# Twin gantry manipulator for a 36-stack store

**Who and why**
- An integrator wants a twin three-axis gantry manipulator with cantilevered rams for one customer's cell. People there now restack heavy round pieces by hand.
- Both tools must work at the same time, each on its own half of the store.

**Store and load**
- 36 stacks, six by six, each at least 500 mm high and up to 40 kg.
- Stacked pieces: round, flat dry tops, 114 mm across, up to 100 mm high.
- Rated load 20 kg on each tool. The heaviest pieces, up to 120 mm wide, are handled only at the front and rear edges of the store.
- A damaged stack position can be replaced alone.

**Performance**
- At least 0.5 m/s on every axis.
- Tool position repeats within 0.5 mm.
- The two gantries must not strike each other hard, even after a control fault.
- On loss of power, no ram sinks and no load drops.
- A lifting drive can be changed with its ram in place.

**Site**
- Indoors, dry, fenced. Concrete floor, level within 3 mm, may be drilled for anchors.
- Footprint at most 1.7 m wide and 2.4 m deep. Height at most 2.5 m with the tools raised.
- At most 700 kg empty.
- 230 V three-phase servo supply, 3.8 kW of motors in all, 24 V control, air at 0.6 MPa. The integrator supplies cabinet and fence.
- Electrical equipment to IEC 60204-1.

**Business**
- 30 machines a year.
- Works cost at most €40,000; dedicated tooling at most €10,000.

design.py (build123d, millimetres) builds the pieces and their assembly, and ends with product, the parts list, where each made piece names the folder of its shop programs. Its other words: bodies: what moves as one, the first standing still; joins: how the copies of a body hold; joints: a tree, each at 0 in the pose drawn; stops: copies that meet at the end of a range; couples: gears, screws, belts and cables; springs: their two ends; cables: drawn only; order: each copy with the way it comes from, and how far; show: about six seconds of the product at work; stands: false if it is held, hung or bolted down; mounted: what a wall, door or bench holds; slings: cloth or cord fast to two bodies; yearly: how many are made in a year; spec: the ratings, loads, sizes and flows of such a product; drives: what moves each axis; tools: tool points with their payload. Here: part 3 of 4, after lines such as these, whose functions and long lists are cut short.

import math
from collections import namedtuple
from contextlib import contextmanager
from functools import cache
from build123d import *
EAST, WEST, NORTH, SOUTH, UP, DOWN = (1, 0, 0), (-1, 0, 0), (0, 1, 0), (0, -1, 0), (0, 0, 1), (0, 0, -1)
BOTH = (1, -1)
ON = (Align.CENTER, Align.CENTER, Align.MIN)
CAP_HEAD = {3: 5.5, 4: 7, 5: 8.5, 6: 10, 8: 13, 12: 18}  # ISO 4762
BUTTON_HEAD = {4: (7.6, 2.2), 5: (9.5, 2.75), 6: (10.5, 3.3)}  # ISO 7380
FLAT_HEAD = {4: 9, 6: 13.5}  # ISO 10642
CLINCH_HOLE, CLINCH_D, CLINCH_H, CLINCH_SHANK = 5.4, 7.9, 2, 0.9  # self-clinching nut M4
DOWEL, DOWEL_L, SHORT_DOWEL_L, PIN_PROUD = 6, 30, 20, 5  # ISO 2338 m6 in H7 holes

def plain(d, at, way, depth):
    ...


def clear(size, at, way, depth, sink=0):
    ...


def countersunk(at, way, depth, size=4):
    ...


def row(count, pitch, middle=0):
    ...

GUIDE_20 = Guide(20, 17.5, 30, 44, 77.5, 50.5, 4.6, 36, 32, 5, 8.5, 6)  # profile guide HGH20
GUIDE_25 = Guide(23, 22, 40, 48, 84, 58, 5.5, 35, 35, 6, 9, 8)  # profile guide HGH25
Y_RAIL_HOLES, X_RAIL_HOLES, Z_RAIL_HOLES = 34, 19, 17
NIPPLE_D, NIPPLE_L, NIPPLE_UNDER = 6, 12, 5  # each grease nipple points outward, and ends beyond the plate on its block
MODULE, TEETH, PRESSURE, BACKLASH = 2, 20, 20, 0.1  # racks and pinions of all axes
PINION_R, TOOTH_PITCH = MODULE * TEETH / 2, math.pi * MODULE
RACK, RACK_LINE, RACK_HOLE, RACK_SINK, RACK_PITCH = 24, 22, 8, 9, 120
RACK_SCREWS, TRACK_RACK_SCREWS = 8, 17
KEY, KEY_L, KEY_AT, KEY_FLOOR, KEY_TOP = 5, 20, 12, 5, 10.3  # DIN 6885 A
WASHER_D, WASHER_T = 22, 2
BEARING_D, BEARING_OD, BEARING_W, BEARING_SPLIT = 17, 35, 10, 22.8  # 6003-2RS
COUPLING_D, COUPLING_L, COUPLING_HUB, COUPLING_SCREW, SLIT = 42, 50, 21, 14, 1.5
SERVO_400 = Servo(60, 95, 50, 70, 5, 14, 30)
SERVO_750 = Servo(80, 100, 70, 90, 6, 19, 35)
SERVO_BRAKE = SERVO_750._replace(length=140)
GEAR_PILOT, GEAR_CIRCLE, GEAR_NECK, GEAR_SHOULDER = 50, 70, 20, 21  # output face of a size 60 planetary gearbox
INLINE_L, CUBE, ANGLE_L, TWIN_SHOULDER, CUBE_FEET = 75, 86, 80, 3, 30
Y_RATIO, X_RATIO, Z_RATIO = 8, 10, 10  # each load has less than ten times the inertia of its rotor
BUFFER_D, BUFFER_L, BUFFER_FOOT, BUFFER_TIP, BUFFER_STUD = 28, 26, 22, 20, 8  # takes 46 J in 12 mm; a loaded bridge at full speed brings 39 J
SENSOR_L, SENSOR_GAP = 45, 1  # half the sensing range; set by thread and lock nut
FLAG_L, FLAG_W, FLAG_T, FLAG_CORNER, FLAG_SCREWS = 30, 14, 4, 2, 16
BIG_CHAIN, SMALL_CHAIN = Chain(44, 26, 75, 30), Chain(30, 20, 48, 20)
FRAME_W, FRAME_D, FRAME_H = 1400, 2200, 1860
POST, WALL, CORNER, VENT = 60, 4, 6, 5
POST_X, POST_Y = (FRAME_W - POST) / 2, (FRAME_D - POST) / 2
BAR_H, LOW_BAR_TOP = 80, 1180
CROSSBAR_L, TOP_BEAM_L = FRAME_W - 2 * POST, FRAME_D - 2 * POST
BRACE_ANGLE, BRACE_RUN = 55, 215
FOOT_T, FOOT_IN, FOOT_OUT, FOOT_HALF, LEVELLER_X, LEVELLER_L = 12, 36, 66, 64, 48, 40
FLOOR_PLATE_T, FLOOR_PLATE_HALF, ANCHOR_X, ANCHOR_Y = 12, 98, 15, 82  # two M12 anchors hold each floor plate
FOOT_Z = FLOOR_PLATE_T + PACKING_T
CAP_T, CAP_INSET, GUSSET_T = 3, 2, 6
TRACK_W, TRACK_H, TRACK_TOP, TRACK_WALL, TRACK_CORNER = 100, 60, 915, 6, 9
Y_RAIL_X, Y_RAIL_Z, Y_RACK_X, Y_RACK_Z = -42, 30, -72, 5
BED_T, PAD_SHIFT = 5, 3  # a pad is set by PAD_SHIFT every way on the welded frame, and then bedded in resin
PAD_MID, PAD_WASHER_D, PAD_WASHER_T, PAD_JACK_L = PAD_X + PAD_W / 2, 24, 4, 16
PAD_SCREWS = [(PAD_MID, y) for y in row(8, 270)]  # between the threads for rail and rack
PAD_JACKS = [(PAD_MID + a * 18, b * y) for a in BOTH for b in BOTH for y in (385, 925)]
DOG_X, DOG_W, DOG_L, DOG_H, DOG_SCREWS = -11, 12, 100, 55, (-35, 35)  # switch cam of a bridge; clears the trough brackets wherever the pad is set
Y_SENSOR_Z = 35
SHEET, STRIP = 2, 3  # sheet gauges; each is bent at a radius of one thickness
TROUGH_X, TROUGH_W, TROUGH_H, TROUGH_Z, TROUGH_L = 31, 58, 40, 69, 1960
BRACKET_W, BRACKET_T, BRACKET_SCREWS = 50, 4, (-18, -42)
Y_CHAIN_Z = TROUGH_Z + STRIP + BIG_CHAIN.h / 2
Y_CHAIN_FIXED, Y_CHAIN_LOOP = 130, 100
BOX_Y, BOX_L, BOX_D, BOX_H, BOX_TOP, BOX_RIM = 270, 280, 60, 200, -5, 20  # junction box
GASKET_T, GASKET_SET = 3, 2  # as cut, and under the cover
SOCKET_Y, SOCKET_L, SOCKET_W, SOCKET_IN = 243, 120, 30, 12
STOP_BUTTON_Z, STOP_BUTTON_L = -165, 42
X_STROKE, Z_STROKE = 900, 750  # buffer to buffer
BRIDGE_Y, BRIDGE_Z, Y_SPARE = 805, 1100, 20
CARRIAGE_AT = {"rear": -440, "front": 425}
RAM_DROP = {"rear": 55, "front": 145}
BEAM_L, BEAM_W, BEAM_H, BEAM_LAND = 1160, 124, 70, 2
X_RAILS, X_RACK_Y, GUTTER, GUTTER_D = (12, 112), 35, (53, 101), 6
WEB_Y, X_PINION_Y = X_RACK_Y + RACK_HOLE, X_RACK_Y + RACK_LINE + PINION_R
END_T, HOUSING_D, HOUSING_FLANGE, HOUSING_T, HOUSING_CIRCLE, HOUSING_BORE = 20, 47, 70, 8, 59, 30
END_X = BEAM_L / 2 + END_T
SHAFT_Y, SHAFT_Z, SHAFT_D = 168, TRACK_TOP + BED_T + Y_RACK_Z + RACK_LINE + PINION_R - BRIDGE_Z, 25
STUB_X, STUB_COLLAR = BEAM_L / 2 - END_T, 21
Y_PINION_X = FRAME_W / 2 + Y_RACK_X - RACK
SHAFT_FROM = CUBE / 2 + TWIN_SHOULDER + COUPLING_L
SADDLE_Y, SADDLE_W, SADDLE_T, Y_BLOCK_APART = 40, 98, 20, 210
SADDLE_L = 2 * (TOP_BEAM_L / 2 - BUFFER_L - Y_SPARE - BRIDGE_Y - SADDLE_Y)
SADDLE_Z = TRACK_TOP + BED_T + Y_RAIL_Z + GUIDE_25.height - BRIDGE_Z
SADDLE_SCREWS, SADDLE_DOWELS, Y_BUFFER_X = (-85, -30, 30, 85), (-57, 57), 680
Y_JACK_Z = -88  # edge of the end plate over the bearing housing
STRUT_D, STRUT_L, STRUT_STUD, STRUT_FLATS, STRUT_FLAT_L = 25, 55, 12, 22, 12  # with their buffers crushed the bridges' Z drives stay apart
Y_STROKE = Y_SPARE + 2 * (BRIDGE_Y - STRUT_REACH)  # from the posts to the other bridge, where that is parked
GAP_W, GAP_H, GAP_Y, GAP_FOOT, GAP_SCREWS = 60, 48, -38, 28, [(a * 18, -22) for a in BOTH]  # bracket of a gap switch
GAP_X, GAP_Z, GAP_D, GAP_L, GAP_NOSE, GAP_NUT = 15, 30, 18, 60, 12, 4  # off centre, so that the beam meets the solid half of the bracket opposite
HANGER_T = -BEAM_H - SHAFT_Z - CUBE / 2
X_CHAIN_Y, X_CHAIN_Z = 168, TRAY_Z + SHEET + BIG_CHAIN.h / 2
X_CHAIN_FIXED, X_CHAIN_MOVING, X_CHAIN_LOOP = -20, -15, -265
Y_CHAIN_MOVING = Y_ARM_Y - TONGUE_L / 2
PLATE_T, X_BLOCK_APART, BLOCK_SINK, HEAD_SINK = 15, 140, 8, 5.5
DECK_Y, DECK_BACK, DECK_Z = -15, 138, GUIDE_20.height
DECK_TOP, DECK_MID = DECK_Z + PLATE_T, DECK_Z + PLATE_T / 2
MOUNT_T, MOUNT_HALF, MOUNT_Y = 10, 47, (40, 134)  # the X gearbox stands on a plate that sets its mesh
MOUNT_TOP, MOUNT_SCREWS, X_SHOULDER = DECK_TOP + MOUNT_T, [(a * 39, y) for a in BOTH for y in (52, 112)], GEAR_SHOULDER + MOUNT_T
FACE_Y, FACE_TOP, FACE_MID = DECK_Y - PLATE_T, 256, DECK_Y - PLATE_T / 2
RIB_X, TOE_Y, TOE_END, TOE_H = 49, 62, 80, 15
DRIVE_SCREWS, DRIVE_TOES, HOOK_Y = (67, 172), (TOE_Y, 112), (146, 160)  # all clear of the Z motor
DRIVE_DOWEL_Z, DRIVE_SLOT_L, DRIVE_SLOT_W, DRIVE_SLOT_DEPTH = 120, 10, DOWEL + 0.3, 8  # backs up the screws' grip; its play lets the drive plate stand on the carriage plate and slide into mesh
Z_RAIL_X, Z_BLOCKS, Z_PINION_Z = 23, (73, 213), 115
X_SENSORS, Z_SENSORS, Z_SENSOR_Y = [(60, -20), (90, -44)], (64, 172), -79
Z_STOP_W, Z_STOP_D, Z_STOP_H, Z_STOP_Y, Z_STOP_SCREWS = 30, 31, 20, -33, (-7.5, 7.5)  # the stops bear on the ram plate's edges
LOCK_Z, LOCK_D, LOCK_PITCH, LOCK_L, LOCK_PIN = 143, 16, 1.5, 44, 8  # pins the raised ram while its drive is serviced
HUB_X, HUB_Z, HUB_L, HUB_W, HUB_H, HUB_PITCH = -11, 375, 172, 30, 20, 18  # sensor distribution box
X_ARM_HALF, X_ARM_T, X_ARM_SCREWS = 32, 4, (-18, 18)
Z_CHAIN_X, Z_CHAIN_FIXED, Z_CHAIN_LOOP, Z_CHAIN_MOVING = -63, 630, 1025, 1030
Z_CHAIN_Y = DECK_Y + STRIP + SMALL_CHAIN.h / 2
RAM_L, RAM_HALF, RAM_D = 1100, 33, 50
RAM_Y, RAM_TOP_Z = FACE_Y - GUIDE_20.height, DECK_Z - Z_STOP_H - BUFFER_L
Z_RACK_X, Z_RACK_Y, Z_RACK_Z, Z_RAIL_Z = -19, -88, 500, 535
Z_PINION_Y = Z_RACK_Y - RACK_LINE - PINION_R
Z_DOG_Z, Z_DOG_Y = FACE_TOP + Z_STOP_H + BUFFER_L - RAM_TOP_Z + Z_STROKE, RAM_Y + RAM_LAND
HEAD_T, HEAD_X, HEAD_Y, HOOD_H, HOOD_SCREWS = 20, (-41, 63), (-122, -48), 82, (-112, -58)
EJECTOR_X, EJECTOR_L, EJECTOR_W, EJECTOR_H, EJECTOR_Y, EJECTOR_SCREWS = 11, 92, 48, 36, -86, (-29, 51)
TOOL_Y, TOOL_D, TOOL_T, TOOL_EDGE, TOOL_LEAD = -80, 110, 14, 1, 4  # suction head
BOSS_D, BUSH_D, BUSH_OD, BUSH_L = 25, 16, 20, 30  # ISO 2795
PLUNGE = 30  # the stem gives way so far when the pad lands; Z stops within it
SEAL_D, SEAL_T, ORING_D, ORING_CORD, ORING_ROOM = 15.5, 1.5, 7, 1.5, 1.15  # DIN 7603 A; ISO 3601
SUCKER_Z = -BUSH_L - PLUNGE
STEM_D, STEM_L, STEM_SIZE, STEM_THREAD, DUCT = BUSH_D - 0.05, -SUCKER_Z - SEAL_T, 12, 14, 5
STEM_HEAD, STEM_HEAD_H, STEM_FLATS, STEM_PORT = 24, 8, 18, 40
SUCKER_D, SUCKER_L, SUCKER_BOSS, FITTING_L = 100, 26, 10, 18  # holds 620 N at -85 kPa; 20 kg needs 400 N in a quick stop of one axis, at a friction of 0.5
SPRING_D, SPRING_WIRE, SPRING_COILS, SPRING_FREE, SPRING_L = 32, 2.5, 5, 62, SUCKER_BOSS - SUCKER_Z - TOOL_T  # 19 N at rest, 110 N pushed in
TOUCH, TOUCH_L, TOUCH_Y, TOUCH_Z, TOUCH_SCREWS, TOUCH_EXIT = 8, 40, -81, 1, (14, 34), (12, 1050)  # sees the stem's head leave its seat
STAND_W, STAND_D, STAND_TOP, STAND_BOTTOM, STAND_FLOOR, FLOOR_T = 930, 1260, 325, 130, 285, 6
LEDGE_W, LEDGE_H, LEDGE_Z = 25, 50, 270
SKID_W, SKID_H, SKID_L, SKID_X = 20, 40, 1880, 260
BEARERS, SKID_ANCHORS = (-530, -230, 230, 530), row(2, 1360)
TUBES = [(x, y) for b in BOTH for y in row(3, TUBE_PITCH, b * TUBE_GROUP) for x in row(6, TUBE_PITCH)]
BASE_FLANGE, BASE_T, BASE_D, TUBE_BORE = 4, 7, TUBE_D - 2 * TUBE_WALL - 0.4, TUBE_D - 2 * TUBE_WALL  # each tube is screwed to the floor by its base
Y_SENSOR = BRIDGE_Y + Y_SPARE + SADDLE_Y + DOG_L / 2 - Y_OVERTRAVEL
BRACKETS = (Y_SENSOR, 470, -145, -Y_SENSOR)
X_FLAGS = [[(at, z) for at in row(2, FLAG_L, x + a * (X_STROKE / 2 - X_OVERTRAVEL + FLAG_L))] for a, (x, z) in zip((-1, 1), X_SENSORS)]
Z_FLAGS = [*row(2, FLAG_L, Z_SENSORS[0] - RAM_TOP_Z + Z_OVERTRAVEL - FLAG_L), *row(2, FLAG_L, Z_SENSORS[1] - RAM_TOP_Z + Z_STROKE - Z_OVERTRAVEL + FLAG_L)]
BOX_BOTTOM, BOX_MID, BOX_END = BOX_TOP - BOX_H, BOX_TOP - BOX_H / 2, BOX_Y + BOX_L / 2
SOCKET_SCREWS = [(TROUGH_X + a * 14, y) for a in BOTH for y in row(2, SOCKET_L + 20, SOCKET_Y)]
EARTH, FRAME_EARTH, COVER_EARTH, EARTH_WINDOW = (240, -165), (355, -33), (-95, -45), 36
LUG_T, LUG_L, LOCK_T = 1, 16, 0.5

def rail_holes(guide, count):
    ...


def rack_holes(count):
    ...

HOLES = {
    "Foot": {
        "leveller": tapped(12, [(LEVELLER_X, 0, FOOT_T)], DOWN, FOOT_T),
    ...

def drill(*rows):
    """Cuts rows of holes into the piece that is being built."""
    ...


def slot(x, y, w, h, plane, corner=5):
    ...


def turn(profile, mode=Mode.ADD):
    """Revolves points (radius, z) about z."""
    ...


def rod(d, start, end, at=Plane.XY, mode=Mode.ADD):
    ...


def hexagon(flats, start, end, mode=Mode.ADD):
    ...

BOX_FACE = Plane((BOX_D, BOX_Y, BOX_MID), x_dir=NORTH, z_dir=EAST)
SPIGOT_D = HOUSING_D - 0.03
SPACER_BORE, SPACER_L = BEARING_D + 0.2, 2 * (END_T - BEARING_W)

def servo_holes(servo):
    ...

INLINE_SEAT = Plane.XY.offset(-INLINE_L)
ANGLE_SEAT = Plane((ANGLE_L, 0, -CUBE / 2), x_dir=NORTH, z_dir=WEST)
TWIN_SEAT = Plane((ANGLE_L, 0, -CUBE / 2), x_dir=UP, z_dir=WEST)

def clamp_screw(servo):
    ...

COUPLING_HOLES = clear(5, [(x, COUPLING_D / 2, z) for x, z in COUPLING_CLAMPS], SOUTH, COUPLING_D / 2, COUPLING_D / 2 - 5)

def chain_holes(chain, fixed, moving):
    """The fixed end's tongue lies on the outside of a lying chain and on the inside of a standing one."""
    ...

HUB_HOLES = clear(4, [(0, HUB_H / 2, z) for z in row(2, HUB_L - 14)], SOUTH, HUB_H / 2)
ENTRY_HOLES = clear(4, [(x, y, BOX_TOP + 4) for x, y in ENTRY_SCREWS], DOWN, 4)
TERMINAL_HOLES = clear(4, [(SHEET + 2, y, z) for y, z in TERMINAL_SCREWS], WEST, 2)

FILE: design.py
def make_earth_lug():
    with BuildPart() as lug:
        rod(9, 0, LUG_T)
        with Locations((9, 0, 0)):
            Box(10, 4, LUG_T, align=ON)
        with Locations((LUG_L - 4, 0, 0)):
            Box(8, 4, 4, align=ON)
        rod(4.3, 0, LUG_T, mode=Mode.SUBTRACT)
    return lug.part


SOCKET_HOLES = clear(4, [(x, y, BOX_BOTTOM - 5) for x, y in SOCKET_SCREWS], UP, 5)


def make_base_socket():
    """Bulkhead housing with its insert and the pins of its locking lever."""
    with BuildPart() as socket:
        under = Plane.XY.offset(BOX_BOTTOM)
        extrude(slot(TROUGH_X, SOCKET_Y, 42, SOCKET_L + 32, under), -5)
        extrude(slot(TROUGH_X, SOCKET_Y, SOCKET_W + 8, SOCKET_L + 8, under), -28)
        extrude(slot(TROUGH_X, SOCKET_Y, SOCKET_W, SOCKET_L, under), SOCKET_IN)
        extrude(slot(TROUGH_X, SOCKET_Y, SOCKET_W + 2, SOCKET_L + 2, under.offset(-28), 3), 14, mode=Mode.SUBTRACT)
        for y in row(2, 70, SOCKET_Y):
            for a in BOTH:
                rod(6, SOCKET_W / 2 + 3, SOCKET_W / 2 + 9, Plane((TROUGH_X, y, BOX_BOTTOM - 16), z_dir=(a, 0, 0)))
        drill(SOCKET_HOLES)
    return socket.part


def make_stop_button():
    with BuildPart() as button:
        turn([(0, -STOP_BUTTON_L), (10, -STOP_BUTTON_L), (10, -16), (11, -16), (11, 0), (15, 0), (15, 10), (9, 10), (9, 18), (20, 18), (20, 28, 6), (0, 31)])
    return button.part


EJECTOR_HOLES = clear(4, [(x, EJECTOR_Y, 6) for x in EJECTOR_SCREWS], DOWN, 6)
EJECTOR_PORTS = [(x, EJECTOR_Y - EJECTOR_W / 2 - 10, 22) for x in row(4, 15, EJECTOR_X)]  # suction valve, blow-off valve, vacuum switch, air


def make_ejector():
    """Flanged on the ram head over the vacuum port: nozzle, valves, filter, silencer and vacuum switch."""
    with BuildPart() as ejector:
        extrude(slot(EJECTOR_X, EJECTOR_Y, EJECTOR_L, EJECTOR_W, Plane.XY, 3), 6)
        extrude(slot(EJECTOR_X, EJECTOR_Y, EJECTOR_L - 26, EJECTOR_W, Plane.XY, 3), EJECTOR_H)
        rod(22, EJECTOR_H, EJECTOR_H + 20, Plane((EJECTOR_X - 17, EJECTOR_Y, 0)))
        with Locations((EJECTOR_X + 16, EJECTOR_Y, EJECTOR_H)):
            Box(26, 32, 16, align=ON)
        for port in EJECTOR_PORTS:
            rod(11, 0, 10, Plane(port, z_dir=NORTH))
        rod(ORING_D + 2.5 * ORING_CORD, 0, ORING_ROOM, Plane((0, TOOL_Y, 0)), Mode.SUBTRACT)
        rod(ORING_D - 0.2, 0, ORING_ROOM, Plane((0, TOOL_Y, 0)))
        drill(EJECTOR_HOLES, plain(DUCT, [(0, TOOL_Y, 0)], UP, 20))
    return ejector.part


def make_o_ring():
    with BuildPart() as ring:
        Torus((ORING_D + ORING_CORD) / 2, ORING_CORD / 2)
    return ring.part


def make_sealing_ring():
    with BuildPart() as ring:
        rod(SEAL_D, 0, SEAL_T)
        rod(STEM_SIZE + 0.2, 0, SEAL_T, mode=Mode.SUBTRACT)
    return ring.part


def make_fitting():
    with BuildPart() as fitting:
        rod(5, -4, 0)
        hexagon(10, 0, 6)
        rod(10, 6, FITTING_L)
        rod(2.5, -4, FITTING_L, mode=Mode.SUBTRACT)
        rod(6.1, 7, FITTING_L, mode=Mode.SUBTRACT)
    return fitting.part


def make_sucker():
    """A rubber lip bonded to an aluminium plate with a threaded boss."""
    r, bore, plate = SUCKER_D / 2, STEM_SIZE / 2, -STEM_THREAD
    with BuildPart() as pad:
        turn([(bore, 0), (12, 0), (12, -SUCKER_BOSS), (r - 12, -SUCKER_BOSS, 3), (r - 10, plate - 3), (r, 1 - SUCKER_L), (r, -SUCKER_L), (r - 1.5, -SUCKER_L), (r - 14, plate - 6), (DUCT / 2, plate - 6), (DUCT / 2, plate), (bore, plate)])
    return pad.part


# ================================================================ Bought: fasteners
@cache
def make_screw(name):
    standard, size = name.split(" M")
    d, length = map(int, size.split("x"))
    with BuildPart() as screw:
        if standard == "ISO4762":
            rod(d, -length, 0)
            rod(CAP_HEAD[d], 0, d)
            hexagon(max(2.5, d - 1 - d // 8), d / 2, d, Mode.SUBTRACT)
        elif standard == "ISO7380":
            head, high = BUTTON_HEAD[d]
            turn([(0, -length), (d / 2, -length), (d / 2, 0), (head / 2, 0), (head / 2, 0.15 * high), (0.38 * head, 0.7 * high), (0.22 * head, high), (0, high)])
            hexagon(0.6 * d, high / 2, high, Mode.SUBTRACT)
        elif standard == "ISO10642":
            turn([(0, -length), (d / 2, -length), (d / 2, (d - FLAT_HEAD[d]) / 2), (FLAT_HEAD[d] / 2, 0), (0, 0)])
            hexagon(0.75 * d - 0.5, -1.5, 0, Mode.SUBTRACT)
        elif standard == "ISO4026":
            turn([(0, -length), (d / 2 - 0.6, -length), (d / 2, 0.6 - length), (d / 2, 0), (0, 0)])
            hexagon(d / 2, -2, 0, Mode.SUBTRACT)
        else:
            rod(d, -length, 0)
            hexagon(18, 0, 7.5)
    return screw.part


def make_nut(d, flats, high):
    with BuildPart() as nut:
        hexagon(flats, 0, high)
        rod(d, 0, high, mode=Mode.SUBTRACT)
    return nut.part


def make_clinch_nut():
    with BuildPart() as nut:
        turn([(2, -CLINCH_SHANK), (CLINCH_HOLE / 2, -CLINCH_SHANK), (CLINCH_HOLE / 2, 0), (CLINCH_D / 2, 0), (CLINCH_D / 2, CLINCH_H), (2, CLINCH_H)])
    return nut.part


def make_earth_stud():
    with BuildPart() as earth:
        rod(4, 0, 10)
        rod(6, -0.5, 0)
    return earth.part


def make_toothed_washer():
    with BuildPart() as washer:
        with BuildSketch():
            Circle(4)
            Circle(2.15, mode=Mode.SUBTRACT)
            with PolarLocations(4, 8):
                Rectangle(1.8, 1, mode=Mode.SUBTRACT)
        extrude(amount=LOCK_T)
    return washer.part


def make_dowel(length):
    with BuildPart() as dowel:
        rod(DOWEL, 0, length)
        chamfer(dowel.edges().filter_by(GeomType.CIRCLE), 0.6)
    return dowel.part


# ================================================================ Assembly: places, bodies and order
# Screws on the gantries go in with medium threadlocker, and dowels locate every structural joint. A jack screw sets each mesh
# to its backlash and takes the teeth's push: it moves the bearing housing on Y, the gearbox plate on X and the drive plate on Z.
# A joint's two dowels are pressed into the piece with the blind holes; the other piece takes them in a reamed hole and a slot.
PLACES, BODIES, JOINS, STEPS = {}, {"frame": []}, [], [[]]
JOINTS, STOPS, COUPLES, DRIVES, TOOLS, SLINGS, SPRINGS, CABLES = [], [], [], [], [], [], [], []
HERE = Location()
SCREW_NAMES = {"ISO4762": "Cap screw", "ISO7380": "Button screw", "ISO10642": "Flat screw", "ISO4026": "Set screw", "ISO4017": "Leveller"}
SCREWS, CHAINS = {}, {}


def aim(at, way, across=None):
    return Plane(at, x_dir=across, z_dir=way).location


def point(base, at=(0, 0, 0)):
    return [round(v, 3) for v in (base * Pos(*at)).position]


def heading(base, way):
    return [round(v, 5) + 0 for v in (base * Pos(*way)).position - base.position]


def opposite(way):
    return tuple(-v for v in way)


def copies(piece, body, *places):
    """Records copies of a piece, and gives their names."""
    known = PLACES.setdefault(piece, [])
    names = [f"{piece}-{len(known) + k + 1}" for k in range(len(places))]
    known.extend(places)
    BODIES.setdefault(body, []).extend(names)
    return names


def step(names, base, way, travel, **more):
    STEPS[-1].append({"put": names, "from": heading(base, way), "travel": travel, **more})


def put(piece, body, place, way=UP, travel=60):
    """One copy in a step of its own; way is in the piece's coordinates."""
    names = copies(piece, body, place)
    step(names, place, way, travel)
    return names[0]


@contextmanager
def group(name, base, *path):
    """What is put inside is built on the bench, and then comes in along the path."""
    STEPS.append([])
    yield
    steps = STEPS.pop()
    STEPS[-1] += [{"group": name, "steps": steps}, {"put": [f"@{name}"], "path": [heading(base, move) for move in path]}]


def screws(kind, body, base, holes, **more):
    standard, size = kind.split()
    piece = f"{SCREW_NAMES[standard]} {size}"
    SCREWS[piece] = kind
    out = opposite(holes.way)
    names = copies(piece, body, *[base * aim(Vector(at) + Vector(holes.way) * holes.sink, out) for at in holes.at])
    step(names, base, out, more.pop("travel", int(size.split("x")[1]) + holes.sink + 2), **more)
    return names


def from_behind(holes):
    """The same through holes, entered from their other end."""
    return holes._replace(at=[tuple(Vector(at) + Vector(holes.way) * holes.depth) for at in holes.at], way=opposite(holes.way))


def sheet_piece(piece, body, place, way, travel):
    """Puts a folded piece in, with its self-clinching nuts pressed into it beforehand."""
    with group(f"{piece} {len(PLACES.get(piece, [])) + 1} with nuts".lower(), place, Vector(way) * travel):
        name = put(piece, body, place)
        for holes in HOLES[piece].values():
            if holes.kind == "clinched":
                nuts = copies("Clinch nut", body, *[place * aim(at, opposite(holes.way)) for at in holes.at])
                step(nuts, place, opposite(holes.way), 5)
                JOINS.extend([nut, name, "press"] for nut in nuts)
    return name


def dowels(piece, body, base, holes, into, proud=0):
    """Pins pressed into reamed holes, standing proud of the face at which these enter."""
    names = copies(piece, body, *[base * aim(Vector(at) - Vector(holes.way) * proud, holes.way) for at in holes.at])
    step(names, base, opposite(holes.way), DOWEL_L + 5)
    JOINS.extend([name, into, "press"] for name in names)


def jack(length, body, base, holes, reach):
    """A set screw with its lock nut; its tip bears at reach from the mouth of its hole."""
    screws(f"ISO4026 M6x{length}", body, base, holes._replace(sink=reach - length), travel=reach + 2)
    put("Jack nut", body, base * aim(holes.at[0], opposite(holes.way)), UP, length)


def weld(piece, *others):
    JOINS.extend([piece, other, "weld"] for other in others)  # MAG fillet welds; TIG on thin sheet and aluminium


def guide(axis, size, count, rail_body, place, blocks):
    """A rail with its blocks (body, place along it, side of the nipple); the blocks are run off the holes that they hide."""
    rail = copies(f"{axis} rail", rail_body, place)
    riders = [copies(f"{axis} block", body, place * Pos(x, 0, 0) * Rot(0, 0, 0 if side > 0 else 180))[0] for body, x, side in blocks]
    step(rail + riders, place, UP, 40)
    holes = rail_holes(size, count)
    hidden = [at for at in holes.at if any(abs(at[0] - x) < size.block_l / 2 + NIPPLE_L + 10 for _, x, _ in blocks)]
    kind = "ISO4762 M6x25" if size is GUIDE_25 else "ISO4762 M5x20"
    screws(kind, rail_body, place, holes._replace(at=[at for at in holes.at if at not in hidden]))
    screws(kind, rail_body, place, holes._replace(at=hidden), aside={name: heading(place, (-math.copysign(400, x), 0, 0)) for name, (_, x, _) in zip(riders, blocks)})


def rack(piece, count, body, place):
    name = put(piece, body, place, NORTH, 40)
    screws("ISO4762 M6x25", body, place, rack_holes(count))
    return name


def flag(body, place):
    put("Switch flag", body, place, UP, 10)
    screws("ISO10642 M4x10", body, place, HOLES["Switch flag"]["screws"])


def limit_switch(body, place, nut):
    put("Limit switch", body, place, UP, SENSOR_L)
    put("Switch nut", body, place * Pos(0, 0, nut), UP, SENSOR_L)


def buffer(body, place):
    return put("Buffer", body, place, UP, BUFFER_STUD + 2)


def earth_lug(place):
    """A lug and its toothed washer on a spot that is kept bare; gives the place of their screw or nut."""
    put("Earth lug", "frame", place, UP, 70)
    put("Toothed washer", "frame", place * Pos(0, 0, LUG_T), UP, 70)
    return place * Pos(0, 0, LUG_T + LOCK_T)

def meshed(place, rack_place):
    """A pinion's place, whose x points at its rack, turned so that a tooth lies in a gap."""
    offset = (place.inverse() * rack_place).position.Y
    return place * Rot(0, 0, math.degrees(offset / PINION_R) % (360 / TEETH))


def pinion(body, shoulder):
    put("Key", body, shoulder * Pos(0, 0, KEY_AT), EAST, 10)
    name = put("Pinion", body, shoulder, UP, 30)
    put("Pinion washer", body, shoulder * Pos(0, 0, RACK), UP, 10)
    screws("ISO7380 M5x12", body, shoulder, clear(5, [(0, 0, RACK + WASHER_T)], DOWN, WASHER_T))
    return name


def gearbox(side, axis, link, place, turning, seat):
    """Case, output and input of one gearbox."""
    names = copies(f"{axis} gearbox", link, place) + copies(f"{axis} gearbox output", f"{side} {axis} pinion", turning)
    names += copies(f"{axis} gearbox input", f"{side} {axis} rotor", place * seat.location)
    step(names, place, DOWN, 60)
    return names


def motor(side, axis, link, servo, seat, hub):
    rotor = f"{side} {axis} rotor"
    names = copies(f"{axis} motor", link, seat) + copies(f"{axis} motor rotor", rotor, seat)
    step(names, seat, DOWN, 45)
    screws(f"ISO4762 M{servo.screw}x20", link, seat, servo_holes(servo), travel=servo.length + 20)
    screws("ISO4762 M4x12", rotor, seat, clamp_screw(servo), travel=servo.size / 2 + 12)
    JOINS.append([hub, names[1], "clamp"])
    return names


def drive_train(side, axis, link, slide, turning, seat, wheel, gears, servo, ratio, rolling):
    """Slide, pinion and rotor of one axis; rolling is the pinion's way over its rack when the slide advances."""
    name = f"{side} {axis}"
    JOINTS.append({"name": name, "type": "slide", **slide})
    for part, place in (("pinion", turning), ("rotor", seat)):
        JOINTS.append({"name": f"{name} {part}", "type": "hinge", "on": link, "moves": f"{name} {part}", "at": point(place), "axis": heading(place, UP)})
    sense = -math.copysign(1, Vector(heading(turning, NORTH)).dot(Vector(rolling)))
    COUPLES.append({"follows": f"{name} pinion", "drive": name, "ratio": sense * math.degrees(1 / PINION_R), "between": wheel})
    COUPLES.append({"follows": f"{name} rotor", "drive": f"{name} pinion", "ratio": ratio, "between": [gears[2], gears[1]], "unit": True})
    thrust = round(TORQUE[axis] * ratio * EFFICIENCY / PINION_R * 100) * 10
    DRIVES.append({"joint": name, "by": servo, "rated": thrust, "peak": math.ceil(TORQUE_LIMIT * thrust / 10) * 10, "speed": round(RPM / 60 / ratio * math.tau * PINION_R - 5, -1), "brake": axis == "Z"})


TORQUE, RPM, EFFICIENCY, PAYLOAD = {"Y": 2.4, "X": 1.27, "Z": 2.4}, 3000, 0.95, 20  # torque in N m, payload in kg
TORQUE_LIMIT = 1.5  # set in every drive: gearboxes and keys get 34 N m at most, and the pad keeps its load; pushing down, the Z drives get rated torque at most


def chain(piece, size, place, fixed, moving, bodies):
    CHAINS[piece] = (size, fixed, moving)
    name = put(piece, bodies[0], place, DOWN if size is SMALL_CHAIN else UP, 60)
    for body, holes in zip(bodies, chain_holes(size, fixed, moving)):
        screws("ISO10642 M4x8", body, place, holes)
    SLINGS.append([name, *bodies])


SIDES = {"rear": HERE, "front": Rot(0, 0, 180)}
TRACKS = {side: half * Pos(FRAME_W / 2, 0, TRACK_TOP) for side, half in SIDES.items()}
PADS = {side: track * Pos(0, 0, BED_T) for side, track in TRACKS.items()}
Y_RACKS = {side: seat * aim((Y_RACK_X, 0, Y_RACK_Z), UP, NORTH) for side, seat in PADS.items()}
FLOOR_PLATES, SKIDS, POSTS, TRACK_BEAMS, STRUT_BUFFERS = [], [], {}, [], {}


def brace(post_face, inward):
    """Place of a brace in the corner under a top beam; post_face is the point on the post at the beam's underside."""
    rise = BRACE_RUN * math.tan(math.radians(BRACE_ANGLE))
    return aim(Vector(post_face) + Vector(inward) * BRACE_RUN / 2 - Vector(0, 0, rise / 2), UP, inward) * Rot(0, -BRACE_ANGLE, 0)


def build_frame():
    under = FRAME_H - BAR_H
    for a, half, track in zip(BOTH, SIDES.values(), TRACKS.values()):
        with group(f"side frame {a}", half, (300, 0, 0)):
            beam = put("Track beam", "frame", track)
            TRACK_BEAMS.append(beam)
            for b in BOTH:
                corner = half * Pos(POST_X, b * POST_Y, 0) * Rot(0, 0, 0 if b > 0 else 180)
                leg = put("Leg", "frame", corner * Pos(0, 0, FOOT_Z + FOOT_T) * Rot(0, 0, 180), DOWN)
                foot = put("Foot", "frame", half * Pos(POST_X, b * POST_Y, FOOT_Z), DOWN)
                POSTS[a, a * b] = put("Post", "frame", corner * Pos(0, 0, TRACK_TOP))
                weld(leg, beam, foot)
                weld(POSTS[a, a * b], beam)
                weld(put("Track gusset", "frame", half * aim((POST_X - POST / 2, b * (POST_Y + 18) + GUSSET_T / 2, TRACK_TOP - TRACK_H), SOUTH, EAST), WEST), leg, beam)
                weld(put("Track cap", "frame", track * aim((-TRACK_W / 2, b * FRAME_D / 2, -TRACK_H / 2), (0, b, 0), EAST)), beam)
                weld(put("Post cap", "frame", corner * Pos(0, 0, FRAME_H)), POSTS[a, a * b])
            top = put("Top beam", "frame", half * aim((POST_X, 0, under + BAR_H / 2), UP, NORTH), UP, 100)
            for b in BOTH:  # the braces of the side frames
                weld(POSTS[a, a * b], top)
                weld(put("Brace", "frame", half * brace((POST_X, b * TOP_BEAM_L / 2, under), (0, -b, 0)), NORTH), top, POSTS[a, a * b])
    for b in BOTH:
        for top in (LOW_BAR_TOP, FRAME_H):
            bar = put("Crossbar", "frame", Pos(0, b * POST_Y, top - BAR_H / 2), (0, b, 0), 100)
            weld(bar, POSTS[1, b], POSTS[-1, b])
        for a in BOTH:
            weld(put("Brace", "frame", brace((a * CROSSBAR_L / 2, b * POST_Y, under), (-a, 0, 0)), (0, -a * b, 0)), bar, POSTS[a, b])
    for half in SIDES.values():
        for b in BOTH:
            floor = half * Pos(POST_X, b * POST_Y, 0)
            put("Foot packing", "frame", floor * Pos(0, 0, FLOOR_PLATE_T), WEST, 120)
            FLOOR_PLATES.append(put("Floor plate", "frame", floor, DOWN, 10))
            screws("ISO4762 M12x25", "frame", floor * Pos(0, 0, FOOT_Z), HOLES["Foot"]["screws"])
            put("Lock nut", "frame", floor * Pos(LEVELLER_X, 0, FOOT_Z + FOOT_T), UP, 20)
            screws(f"ISO4017 M12x{LEVELLER_L}", "frame", floor, clear(12, [(LEVELLER_X, 0, FLOOR_PLATE_T + LEVELLER_L)], DOWN, LEVELLER_L))


def build_tray():
    with group("tray", HERE, (0, -2160, 0)):
        deck = put("Tray deck", "frame", HERE)
        floor = put("Tray floor", "frame", Pos(0, 0, STAND_FLOOR - FLOOR_T), DOWN, 140)
        weld(floor, deck)
        bearers = [put("Tray bearer", "frame", Pos(0, y, STAND_FLOOR - FLOOR_T - SKID_H / 2), DOWN, 140) for y in BEARERS]
        weld(floor, *bearers)
        for a, half in zip(BOTH, SIDES.values()):
            side = put("Tray side", "frame", half * aim((STAND_W / 2 - SHEET, 0, 0), EAST, NORTH))
            weld(side, deck, floor, *bearers)
            weld(put("Tray ledge", "frame", half * aim(((STAND_W + LEDGE_W) / 2, 0, LEDGE_Z), UP, NORTH), SOUTH), side)
            legs = [put("Tray leg", "frame", Pos(a * SKID_X, y, SKID_H), DOWN, 140) for y in BEARERS]
            SKIDS.append(put("Tray skid", "frame", half * aim((SKID_X, 0, SKID_H / 2), UP, NORTH), DOWN))
            for leg, bearer in zip(legs, bearers):
                weld(leg, bearer, SKIDS[-1])
        for k, (x, y) in enumerate(TUBES):
            with group(f"tube {k + 1}", HERE, (0, 0, 80)):
                weld(put("Tube base", "frame", Pos(x, y, STAND_FLOOR)), put("Stack tube", "frame", Pos(x, y, STAND_FLOOR + BASE_FLANGE), UP, 10))
        screws("ISO10642 M6x16", "frame", HERE, countersunk([(x, y, STAND_FLOOR + BASE_T) for x, y in TUBES], DOWN, BASE_T, 6))


def build_tracks():
    """Pads, rails and racks; gives each side's rack, and the post that stops its bridge."""
    found = {}
    for a, (side, track), other, beam in zip(BOTH, TRACKS.items(), reversed(SIDES), TRACK_BEAMS):
        screws(f"ISO4026 M6x{PAD_JACK_L}", "frame", track, plain(6, [(x, y, BED_T - PAD_JACK_L) for x, y in PAD_JACKS], UP, PAD_JACK_L), travel=TRACK_H + 10)
        bar = put("Master pad" if a > 0 else "Track pad", "frame", PADS[side])
        under = -TRACK_WALL - PAD_WASHER_T
        step(copies("Pad washer", "frame", *[track * Pos(x, y, under) for x, y in PAD_SCREWS]), track, DOWN, TRACK_H)
        screws("ISO4762 M8x30", "frame", track, clear(8, [(x, y, under) for x, y in PAD_SCREWS], UP, PAD_WASHER_T), travel=TRACK_H + 25)
        bed = copies("Pad bed", "frame", track)
        STEPS[-1].append({"put": bed, "in_place": "poured"})
        JOINS.extend([*bed, piece, "glue"] for piece in (beam, bar))
        blocks = [(f"{name} bridge", way * (BRIDGE_Y + SADDLE_Y + b * Y_BLOCK_APART / 2), way * b) for name, way in ((side, 1), (other, -1)) for b in BOTH]
        guide("Y", GUIDE_25, Y_RAIL_HOLES, "frame", PADS[side] * aim((Y_RAIL_X, 0, Y_RAIL_Z), UP, NORTH), blocks)
        found[side] = rack("Track rack", TRACK_RACK_SCREWS, "frame", Y_RACKS[side]), POSTS[a, a]
    return found


def build_shaft_end(side, a, bridge, beam, turning, output):
    """One half of the cross shaft, and the end plate with its bearings, pinion and saddle."""
    link, shaft, holes = f"{side} bridge", f"{side} Y pinion", HOLES["End plate"]
    out = turning * Pos(0, 0, -CUBE / 2) * Rot(0 if a > 0 else 180, 0, 0)
    put("Key", shaft, out * Pos(0, 0, SHAFT_FROM - COUPLING_L + KEY_AT), EAST, 10)
    places = [out * Pos(0, 0, SHAFT_FROM - COUPLING_L), out * Pos(0, 0, STUB_X) * Rot(180, 0, 0)]
    with group(f"{side} half shaft {a}", out, (0, 0, 600)):
        cross = put("Cross shaft", shaft, out * Pos(0, 0, SHAFT_FROM))
        couplings = [put("Coupling", shaft, place, DOWN, 30) for place in places]
        for place in places:  # tightened last, with the bridge square on its racks
            screws("ISO4762 M5x16", shaft, place, COUPLING_HOLES)
    plate, housing = bridge * Pos(a * (BEAM_L + END_T) / 2, 0, 0), bridge * aim((a * BEAM_L / 2, SHAFT_Y, SHAFT_Z), (a, 0, 0), NORTH)

    def bearing(z):
        """Pressed on by its inner ring alone; the outer ring slips into the housing."""
        outer, inner = copies("Bearing outer ring", link, housing * Pos(0, 0, z)) + copies("Bearing inner ring", shaft, housing * Pos(0, 0, z))
        step([outer, inner], housing, DOWN, 70)
        JOINS.append([inner, stub, "press"])
        return outer

    dowels("Dowel", link, bridge, HOLES["Bridge beam"][f"dowels {a}"], beam, END_T - 2)
    with group(f"{side} end {a}", out, (0, 0, 80)):
        stub = put("Stub shaft", shaft, out * Pos(0, 0, STUB_X))
        rings = [bearing(END_T - BEARING_W)]
        put("Bearing spacer", shaft, housing * Pos(0, 0, -SPACER_L / 2), DOWN, 60)
        body = put("Bearing housing", link, housing, DOWN, 70)
        rings.append(bearing(-END_T))
        JOINS.extend([ring, body, "glue"] for ring in rings)  # retaining compound keeps the outer rings from creeping
        put("Key", shaft, out * Pos(0, 0, STUB_X - KEY_AT), EAST, 10)
        put("End plate", link, plate, (a, 0, 0), 70)
        screws("ISO4762 M5x20", link, housing, HOLES["Bearing housing"]["plate"])
        jack(30, link, plate, holes["jack"], Y_JACK_Z - SHAFT_Z - SPIGOT_D / 2)
        wheel = pinion(shaft, out * Pos(0, 0, Y_PINION_X))
    JOINS.extend([coupling, gripped, "clamp"] for coupling, keyed in zip(couplings, (output, stub)) for gripped in (cross, keyed))
    outside, inside = [{name: row_of if b > 0 else from_behind(row_of) for name, row_of in holes.items()} for b in (a, -a)]
    screws("ISO4762 M8x35", link, plate, outside["beam"])
    saddle = bridge * aim((a * END_X, SADDLE_Y, SADDLE_Z), UP, (a, 0, 0))
    with group(f"{side} saddle {a}", saddle, (60, 0, 0)):
        seat = put("Saddle", link, saddle)
        dowels("Dowel", link, saddle, HOLES["Saddle"]["dowels"], seat, END_T - 2)
    screws("ISO4762 M8x35", link, plate, inside["saddle"])
    put("Switch bracket", link, gap_bracket(bridge, a))
    screws("ISO7380 M5x12", link, gap_bracket(bridge, a), HOLES["Switch bracket"]["saddle"])
    outer, inner = [bridge * aim((a * Y_BUFFER_X, SADDLE_Y + b * SADDLE_L / 2, SADDLE_Z + SADDLE_T / 2), (0, b, 0), UP) for b in BOTH]
    put("Buffer strut", link, inner, UP, STRUT_STUD + 2)
    STRUT_BUFFERS[side, a] = buffer(link, inner * Pos(0, 0, STRUT_L))
    return wheel, buffer(link, outer), saddle, buffer(link, bridge * aim((a * BEAM_L / 2, X_PINION_Y, DECK_MID), (-a, 0, 0)))


def gap_bracket(bridge, a):
    return bridge * Pos(a * (END_X + SADDLE_W / 2), 0, SADDLE_Z + SADDLE_T)


def build_bridge(side, bridge, toothed, post):
    link, at = f"{side} bridge", CARRIAGE_AT[side]
    x_rack, hanger = bridge * aim((0, X_RACK_Y, 0), NORTH, WEST), bridge * Pos(0, 0, -BEAM_H)
    case = bridge * aim((CUBE / 2, SHAFT_Y, SHAFT_Z), EAST, SOUTH)
    turning, seat = meshed(bridge * aim((CUBE / 2, SHAFT_Y, SHAFT_Z), EAST, DOWN), Y_RACKS[side]), case * TWIN_SEAT.location
    with group(f"{side} bridge", bridge, (0, 0, 130), (1600, 0, 0)):
        beam = put("Bridge beam", link, bridge)
        for y in X_RAILS:
            guide("X", GUIDE_20, X_RAIL_HOLES, link, bridge * Pos(0, y, 0), [(f"{side} carriage", at + a * X_BLOCK_APART / 2, a) for a in BOTH])
        x_toothed = rack("Rack", RACK_SCREWS, link, x_rack)
        for x, z in X_FLAGS[0] + X_FLAGS[1]:
            flag(link, bridge * aim((x, 0, z), SOUTH, EAST))
        dowels("Dowel", link, bridge, HOLES["Bridge beam"]["hanger dowels"], beam, HANGER_T - 2)
        with group(f"{side} Y drive", bridge, (0, 0, -60)):
            gears = gearbox(side, "Y", link, case, turning, TWIN_SEAT)
            servo = motor(side, "Y", link, SERVO_750, seat, gears[2])
            put("Gearbox hanger", link, hanger)
            screws("ISO4762 M6x25", link, hanger, HOLES["Gearbox hanger"]["gearbox"])
        screws("ISO4762 M6x25", link, hanger, HOLES["Gearbox hanger"]["beam"])
        wheels, outward, seats, buffers = zip(*[build_shaft_end(side, a, bridge, beam, turning, gears[1]) for a in BOTH])
        put("Bridge dog", link, bridge * Pos(FRAME_W / 2 + DOG_X, SADDLE_Y, SADDLE_Z), DOWN, 20)
        screws("ISO4762 M6x25", link, seats[0], HOLES["Saddle"]["dog"])
        sheet_piece("Chain tray", link, bridge, NORTH, 100)
        screws("ISO7380 M5x10", link, bridge, HOLES["Chain tray"]["beam"])
        put("Tray grommet", link, bridge, UP, 70)
    for place in seats:
        screws("ISO4762 M6x20", link, place, HOLES["Saddle"]["blocks"])
    lens = gap_bracket(bridge, 1) * aim((GAP_X, GAP_Y - GAP_NOSE, GAP_Z), NORTH)
    put("Gap switch", link, lens, UP, GAP_NOSE + STRIP + 2)
    put("Gap nut", link, lens * Pos(0, 0, GAP_NOSE + STRIP), UP, GAP_L)
    put("Gap nut", link, lens * Pos(0, 0, GAP_NOSE - GAP_NUT), DOWN, GAP_NOSE + 2)
    inward = heading(bridge, SOUTH)
    slide = {"on": "frame", "moves": link, "at": point(bridge, (0, SADDLE_Y, SADDLE_Z)), "axis": inward, "range": [-Y_SPARE, Y_STROKE - Y_SPARE]}
    drive_train(side, "Y", link, slide, turning, seat, [wheels[0], toothed], gears, servo, Y_RATIO, inward)
    STOPS.append({"joint": f"{side} Y", "at": -Y_SPARE, "between": [outward[0], post]})
    return x_rack, x_toothed, buffers


def build_carriage(side, carriage, x_rack, toothed, buffers):
    link, at, holes = f"{side} carriage", CARRIAGE_AT[side], HOLES["Carriage plate"]
    case = carriage * aim((0, X_PINION_Y, MOUNT_TOP), DOWN, EAST)
    turning, seat = meshed(carriage * aim((0, X_PINION_Y, MOUNT_TOP), DOWN, SOUTH), x_rack), case * INLINE_SEAT.location
    with group(f"{side} carriage", carriage, (0, 0, 900)):
        plate = put("Carriage plate", link, carriage)
        dowels("Short dowel", link, carriage, holes["pins"], plate, PIN_PROUD)
        dowels("Dowel", link, carriage, holes["dowels"], plate, PLATE_T - 1)
        with group(f"{side} X drive", carriage, (0, 0, 60)):
            put("Gearbox plate", link, carriage)
            gears = gearbox(side, "X", link, case, turning, INLINE_SEAT)
            screws("ISO4762 M5x16", link, carriage, HOLES["Gearbox plate"]["gearbox"])
            wheel = pinion(f"{side} X pinion", turning * Pos(0, 0, X_SHOULDER))
            servo = motor(side, "X", link, SERVO_400, seat, gears[2])
        screws("ISO4762 M6x20", link, carriage, HOLES["Gearbox plate"]["deck"])
        put("X chain arm", link, carriage, NORTH, 20)
        screws("ISO7380 M5x12", link, carriage, HOLES["X chain arm"]["plate"])
        jack(16, link, carriage, HOLES["X chain arm"]["jack"], DECK_BACK + X_ARM_T - MOUNT_Y[1])
    screws("ISO4762 M5x12", link, carriage, holes["blocks"])
    along = heading(carriage, EAST)
    slide = {"on": f"{side} bridge", "moves": link, "at": point(carriage, (0, BEAM_W / 2, DECK_Z)), "axis": along, "range": [-X_STROKE / 2 - at, X_STROKE / 2 - at]}
    drive_train(side, "X", link, slide, turning, seat, [wheel, toothed], gears, servo, X_RATIO, along)
    STOPS.extend({"joint": f"{side} X", "at": end, "between": [plate, stop]} for end, stop in zip(slide["range"], reversed(buffers)))


def build_suction_head(side, ram):
    link, plunger, tool = f"{side} ram", f"{side} plunger", ram * Pos(0, TOOL_Y, 0)
    put("Touch switch", link, ram, DOWN, TOUCH_L + 5)
    screws("ISO4762 M3x16", link, ram, HOLES["Ram"]["switch"])
    with group(f"{side} suction head", ram, (0, 0, -40)):
        plate = put("Tool plate", link, tool)
        JOINS.append([put("Stem bush", link, tool * Pos(0, 0, -BUSH_L), UP, BUSH_L + 2), plate, "press"])
        stem = put("Sucker stem", plunger, tool * Rot(0, 0, 90), UP, STEM_L + STEM_THREAD + 2)
        put("Hose fitting", plunger, tool * Pos(0, 0, STEM_HEAD_H), UP, 10)
    screws("ISO4762 M6x20", link, tool, HOLES["Tool plate"]["ram"])
    spring = put("Stem spring", link, tool * Pos(0, 0, -TOOL_T - SPRING_L), DOWN, SPRING_FREE)
    put("Sealing ring", plunger, tool * Pos(0, 0, SUCKER_Z), DOWN, STEM_THREAD + 2)
    sucker = put("Sucker", plunger, tool * Pos(0, 0, SUCKER_Z), DOWN, STEM_THREAD + 2)
    JOINTS.append({"name": plunger, "type": "slide", "on": link, "moves": plunger, "at": point(tool, (0, 0, -BUSH_L / 2)), "axis": list(UP), "range": [0, PLUNGE]})
    STOPS.extend({"joint": plunger, "at": end, "between": [piece, plate]} for end, piece in ((0, stem), (PLUNGE, sucker)))
    SPRINGS.append({"copy": spring, "from": [link, point(tool, (0, 0, -TOOL_T))], "to": [plunger, point(tool, (0, 0, -TOOL_T - SPRING_L))]})
    TOOLS.append({"on": sucker, "at": point(tool, (0, 0, SUCKER_Z - SUCKER_L)), "payload_kg": PAYLOAD})
    head = ram * Pos(0, 0, RAM_L)
    with group(f"{side} ram head", ram, (0, 0, 40)):
        put("Ram head", link, head)
        put("Hose fitting", link, head * aim((0, TOOL_Y, 0), DOWN), UP, 10)
    screws("ISO4762 M6x25", link, head, HOLES["Ram head"]["ram"])
    put("O ring", link, head * Pos(0, TOOL_Y, HEAD_T + ORING_ROOM / 2), UP, 10)
    put("Ejector", link, head * Pos(0, 0, HEAD_T))
    screws("ISO4762 M4x16", link, head * Pos(0, 0, HEAD_T), EJECTOR_HOLES)
    put("Head hood", link, head, UP, 90)
    for wall in HOLES["Head hood"].values():
        screws("ISO7380 M4x8", link, head, wall)
    return plate


def build_ram(side, carriage, ram):
    link, moving, drop, holes = f"{side} carriage", f"{side} ram", RAM_DROP[side], HOLES["Ram plate"]
    z_rack = ram * aim((Z_RACK_X, Z_RACK_Y, Z_RACK_Z), SOUTH, UP)
    with group(f"{side} ram", carriage, (0, -25, 0), (0, 0, 1200)):
        put("Ram", moving, ram)
        for a in BOTH:
            guide("Z", GUIDE_20, Z_RAIL_HOLES, moving, ram * aim((a * Z_RAIL_X, RAM_Y, Z_RAIL_Z), NORTH, UP), [(link, z - RAM_TOP_Z + drop - Z_RAIL_Z, -b) for z, b in zip(Z_BLOCKS, BOTH)])
        toothed = rack("Rack", RACK_SCREWS, moving, z_rack)
        for z in Z_FLAGS:
            flag(moving, ram * aim((-RAM_HALF, Z_SENSOR_Y, z), WEST, UP))
        tool = build_suction_head(side, ram)
        dog = put("Ram dog", moving, ram * Pos(0, Z_DOG_Y, Z_DOG_Z), NORTH, 30)
        screws("ISO4762 M6x40", moving, ram * Pos(0, Z_DOG_Y, Z_DOG_Z), HOLES["Ram dog"]["ram"])
        sheet_piece("Z chain arm", moving, ram, WEST, 20)
        screws("ISO7380 M5x12", moving, ram, HOLES["Z chain arm"]["ram"])
        with group(f"{side} ram plate", carriage, (0, 80, 0)):
            plate = put("Ram plate", link, carriage)
            dowels("Short dowel", link, carriage, holes["pins"], plate, PIN_PROUD)
            dowels("Short dowel", link, carriage, holes["drive dowel"], plate, DRIVE_SLOT_DEPTH - 1)
            bumpers = []
            for stop in (carriage * Pos(0, 0, DECK_Z) * Rot(0, 180, 0), carriage * Pos(0, 0, FACE_TOP)):
                put("Ram stop", link, stop, UP, 20)
                screws("ISO4762 M6x25", link, stop, HOLES["Ram stop"]["plate"])
                bumpers.append(buffer(link, stop * Pos(0, Z_STOP_Y, Z_STOP_H)))
            upper, lower = bumpers
        screws("ISO4762 M5x12", link, carriage, holes["blocks"])
        sheet_piece("Mast", link, carriage, NORTH, 40)
        screws("ISO7380 M5x12", link, carriage, HOLES["Mast"]["plate"])
        put("Lock plunger", link, carriage * aim((0, DECK_Y + STRIP, LOCK_Z), NORTH, EAST), UP, LOCK_L + 2)
        put("Sensor box", link, carriage * Pos(HUB_X, DECK_Y + STRIP, HUB_Z), NORTH, 40)
        screws("ISO4762 M4x16", link, carriage * Pos(HUB_X, DECK_Y + STRIP, HUB_Z), HUB_HOLES)
    screws("ISO4762 M6x30", link, carriage, holes["deck"])
    put("Rib", link, carriage, EAST, 70)
    screws("ISO4762 M6x30", link, carriage, holes["rib"])
    screws("ISO4762 M6x30", link, carriage, HOLES["Rib"]["toe"])
    face = (-RIB_X - PLATE_T, Z_PINION_Y, Z_PINION_Z)
    case = carriage * aim(face, EAST, NORTH)
    turning, seat = meshed(case, z_rack), case * ANGLE_SEAT.location
    with group(f"{side} Z drive", carriage, (-45, 0, 0), (0, 0, 200)):
        put("Drive plate", link, carriage)
        gears = gearbox(side, "Z", link, case, turning, ANGLE_SEAT)
        screws("ISO4762 M5x20", link, carriage, HOLES["Drive plate"]["gearbox"])
        wheel = pinion(f"{side} Z pinion", turning * Pos(0, 0, GEAR_SHOULDER))
        jack(30, link, carriage, HOLES["Drive plate"]["jack"], HOOK_Y[1] - DECK_BACK)
    screws("ISO4762 M6x30", link, carriage, HOLES["Drive plate"]["face"])
    screws("ISO4762 M6x25", link, carriage, HOLES["Drive plate"]["toe"])
    servo = motor(side, "Z", link, SERVO_BRAKE, seat, gears[2])
    for x, z in X_SENSORS:
        limit_switch(link, carriage * aim((x, X_SENSOR_TIP, z), SOUTH), X_SENSOR_TIP - FACE_Y)
    for z in Z_SENSORS:
        limit_switch(link, carriage * aim((Z_SENSOR_TIP, Z_SENSOR_Y, z), WEST), Z_SENSOR_TIP + RIB_X + PLATE_T)
    slide = {"on": link, "moves": moving, "at": point(carriage, (0, RAM_Y, Z_PINION_Z)), "axis": list(UP), "range": [drop - Z_STROKE, drop]}
    drive_train(side, "Z", link, slide, turning, seat, [wheel, toothed], gears, servo, Z_RATIO, DOWN)
    STOPS.extend({"joint": f"{side} Z", "at": end, "between": pair} for end, pair in zip(slide["range"], ([dog, lower], [tool, upper])))


X_SENSOR_TIP, Z_SENSOR_TIP = -FLAG_T - SENSOR_GAP, -RAM_HALF - FLAG_T - SENSOR_GAP
Y_SENSOR_TIP = DOG_X + DOG_W / 2 + SENSOR_GAP


def loops(side):
    """Where the loops of the X and Z chains turn: each goes half as far as its slide."""
    return X_CHAIN_LOOP + CARRIAGE_AT[side] / 2, Z_CHAIN_LOOP - RAM_DROP[side] / 2


def build_supply(side, track, bridge, carriage):
    """Trough, junction box and the three chains of one gantry."""
    for y in BRACKETS:
        sheet_piece("Trough bracket", "frame", track * Pos(0, y, 0), EAST, 60)
        screws("ISO7380 M6x10", "frame", track * Pos(0, y, 0), HOLES["Trough bracket"]["beam"])
    sheet_piece("Trough", "frame", track, EAST, 80)
    put("Trough grommet", "frame", track, UP, 50)
    screws("ISO10642 M4x10", "frame", track, HOLES["Trough"]["brackets"])
    limit_switch("frame", track * aim((Y_SENSOR_TIP, Y_SENSOR, Y_SENSOR_Z), EAST), BRACKET_T - Y_SENSOR_TIP)
    with group(f"{side} junction box", track, (80, 0, 0)):
        box = sheet_piece("Junction box", "frame", track, EAST, 10)
        front = sheet_piece("Box front", "frame", track, EAST, BOX_D + 5)
        weld(front, box)
        for piece, way, holes, kind in (("Cable entry", UP, ENTRY_HOLES, "ISO7380 M4x10"), ("Base socket", DOWN, SOCKET_HOLES, "ISO7380 M4x10"), ("Terminals", EAST, TERMINAL_HOLES, "ISO7380 M4x8")):
            put(piece, "frame", track, way)
            screws(kind, "frame", track, holes)
        button = track * aim((BOX_D / 2, BOX_END, STOP_BUTTON_Z), NORTH)
        put("Stop button", "frame", button, UP, 50)
        put("Button nut", "frame", button * Pos(0, 0, -SHEET - 5), DOWN, 45)
    screws("ISO7380 M6x10", "frame", track, HOLES["Junction box"]["beam"])
    for at, tail in (((SHEET, *EARTH), NORTH), ((0, *FRAME_EARTH), SOUTH)):
        screws("ISO7380 M4x8", "frame", earth_lug(track * aim(at, EAST, tail)), clear(4, [(0, 0, 0)], DOWN, LUG_T))
    JOINS.append([put("Box gasket", "frame", track * BOX_FACE.location, UP, 10), front, "glue"])  # self-adhesive
    lid = track * BOX_FACE.offset(GASKET_SET).location
    with group(f"{side} box cover", track, (80, 0, 0)):
        cover = put("Box cover", "frame", lid)
        JOINS.append([put("Earth stud", "frame", lid * aim((*COVER_EARTH, SHEET), DOWN), DOWN, 12), cover, "press"])
        put("Earth nut", "frame", earth_lug(lid * aim((*COVER_EARTH, 0), DOWN, EAST)), UP, 70)
    screws("ISO7380 M4x10", "frame", lid, HOLES["Box cover"]["box"])
    links = [f"{side} bridge", f"{side} carriage", f"{side} ram"]
    put("Y chain arm", links[0], bridge * Pos(END_X, 0, 0), UP, 60)
    screws("ISO4762 M5x16", links[0], bridge * Pos(END_X, 0, 0), HOLES["Y chain arm"]["plate"])
    x_loop, z_loop = loops(side)
    chain("Y chain", BIG_CHAIN, track * aim((TROUGH_X, Y_CHAIN_LOOP, Y_CHAIN_Z + BIG_CHAIN.r), UP, NORTH), Y_CHAIN_FIXED - Y_CHAIN_LOOP, BRIDGE_Y + Y_CHAIN_MOVING - Y_CHAIN_LOOP, ["frame", links[0]])
    chain(f"X chain {side}", BIG_CHAIN, bridge * Pos(x_loop, X_CHAIN_Y, X_CHAIN_Z + BIG_CHAIN.r), X_CHAIN_FIXED - x_loop, CARRIAGE_AT[side] + X_CHAIN_MOVING - x_loop, links[:2])
    chain(f"Z chain {side}", SMALL_CHAIN, carriage * aim((Z_CHAIN_X, Z_CHAIN_Y - SMALL_CHAIN.r, z_loop), SOUTH, DOWN), z_loop - Z_CHAIN_FIXED, z_loop - (RAM_TOP_Z - RAM_DROP[side] + Z_CHAIN_MOVING), links[1:])


# ================================================================ Cables
def on(body, base, *corners):
    """Corners (x, y, z) or (x, y, z, radius) of a cable's way on one body."""
    return [(body, Vector(point(base, corner[:3])), corner[3] if len(corner) > 3 else None) for corner in corners]


def cable(d, finish, way):
    """Straights and bends of 3.5 diameters, or of the radius given."""
    through = []

    def add_point(body, at, toward):
        if not through or (Vector(through[-1][1]) - at).length > 0.5:
            through.append([body, [round(v, 2) for v in at], [round(v, 4) for v in toward]])

    for k, (body, at, radius) in enumerate(way):
        before = (at - way[k - 1][1]).normalized() if k else None
        after = (way[k + 1][1] - at).normalized() if k + 1 < len(way) else None
        if before is None or after is None or before.dot(after) > 0.9999:
            add_point(body, at, after if before is None else before)
        else:
            back = (radius or 3.5 * d) * math.tan(math.acos(before.dot(after)) / 2)
            add_point(body, at - before * back, before)
            add_point(body, at + after * back, after)
    CABLES.append({"d": d, "finish": finish, "through": through})
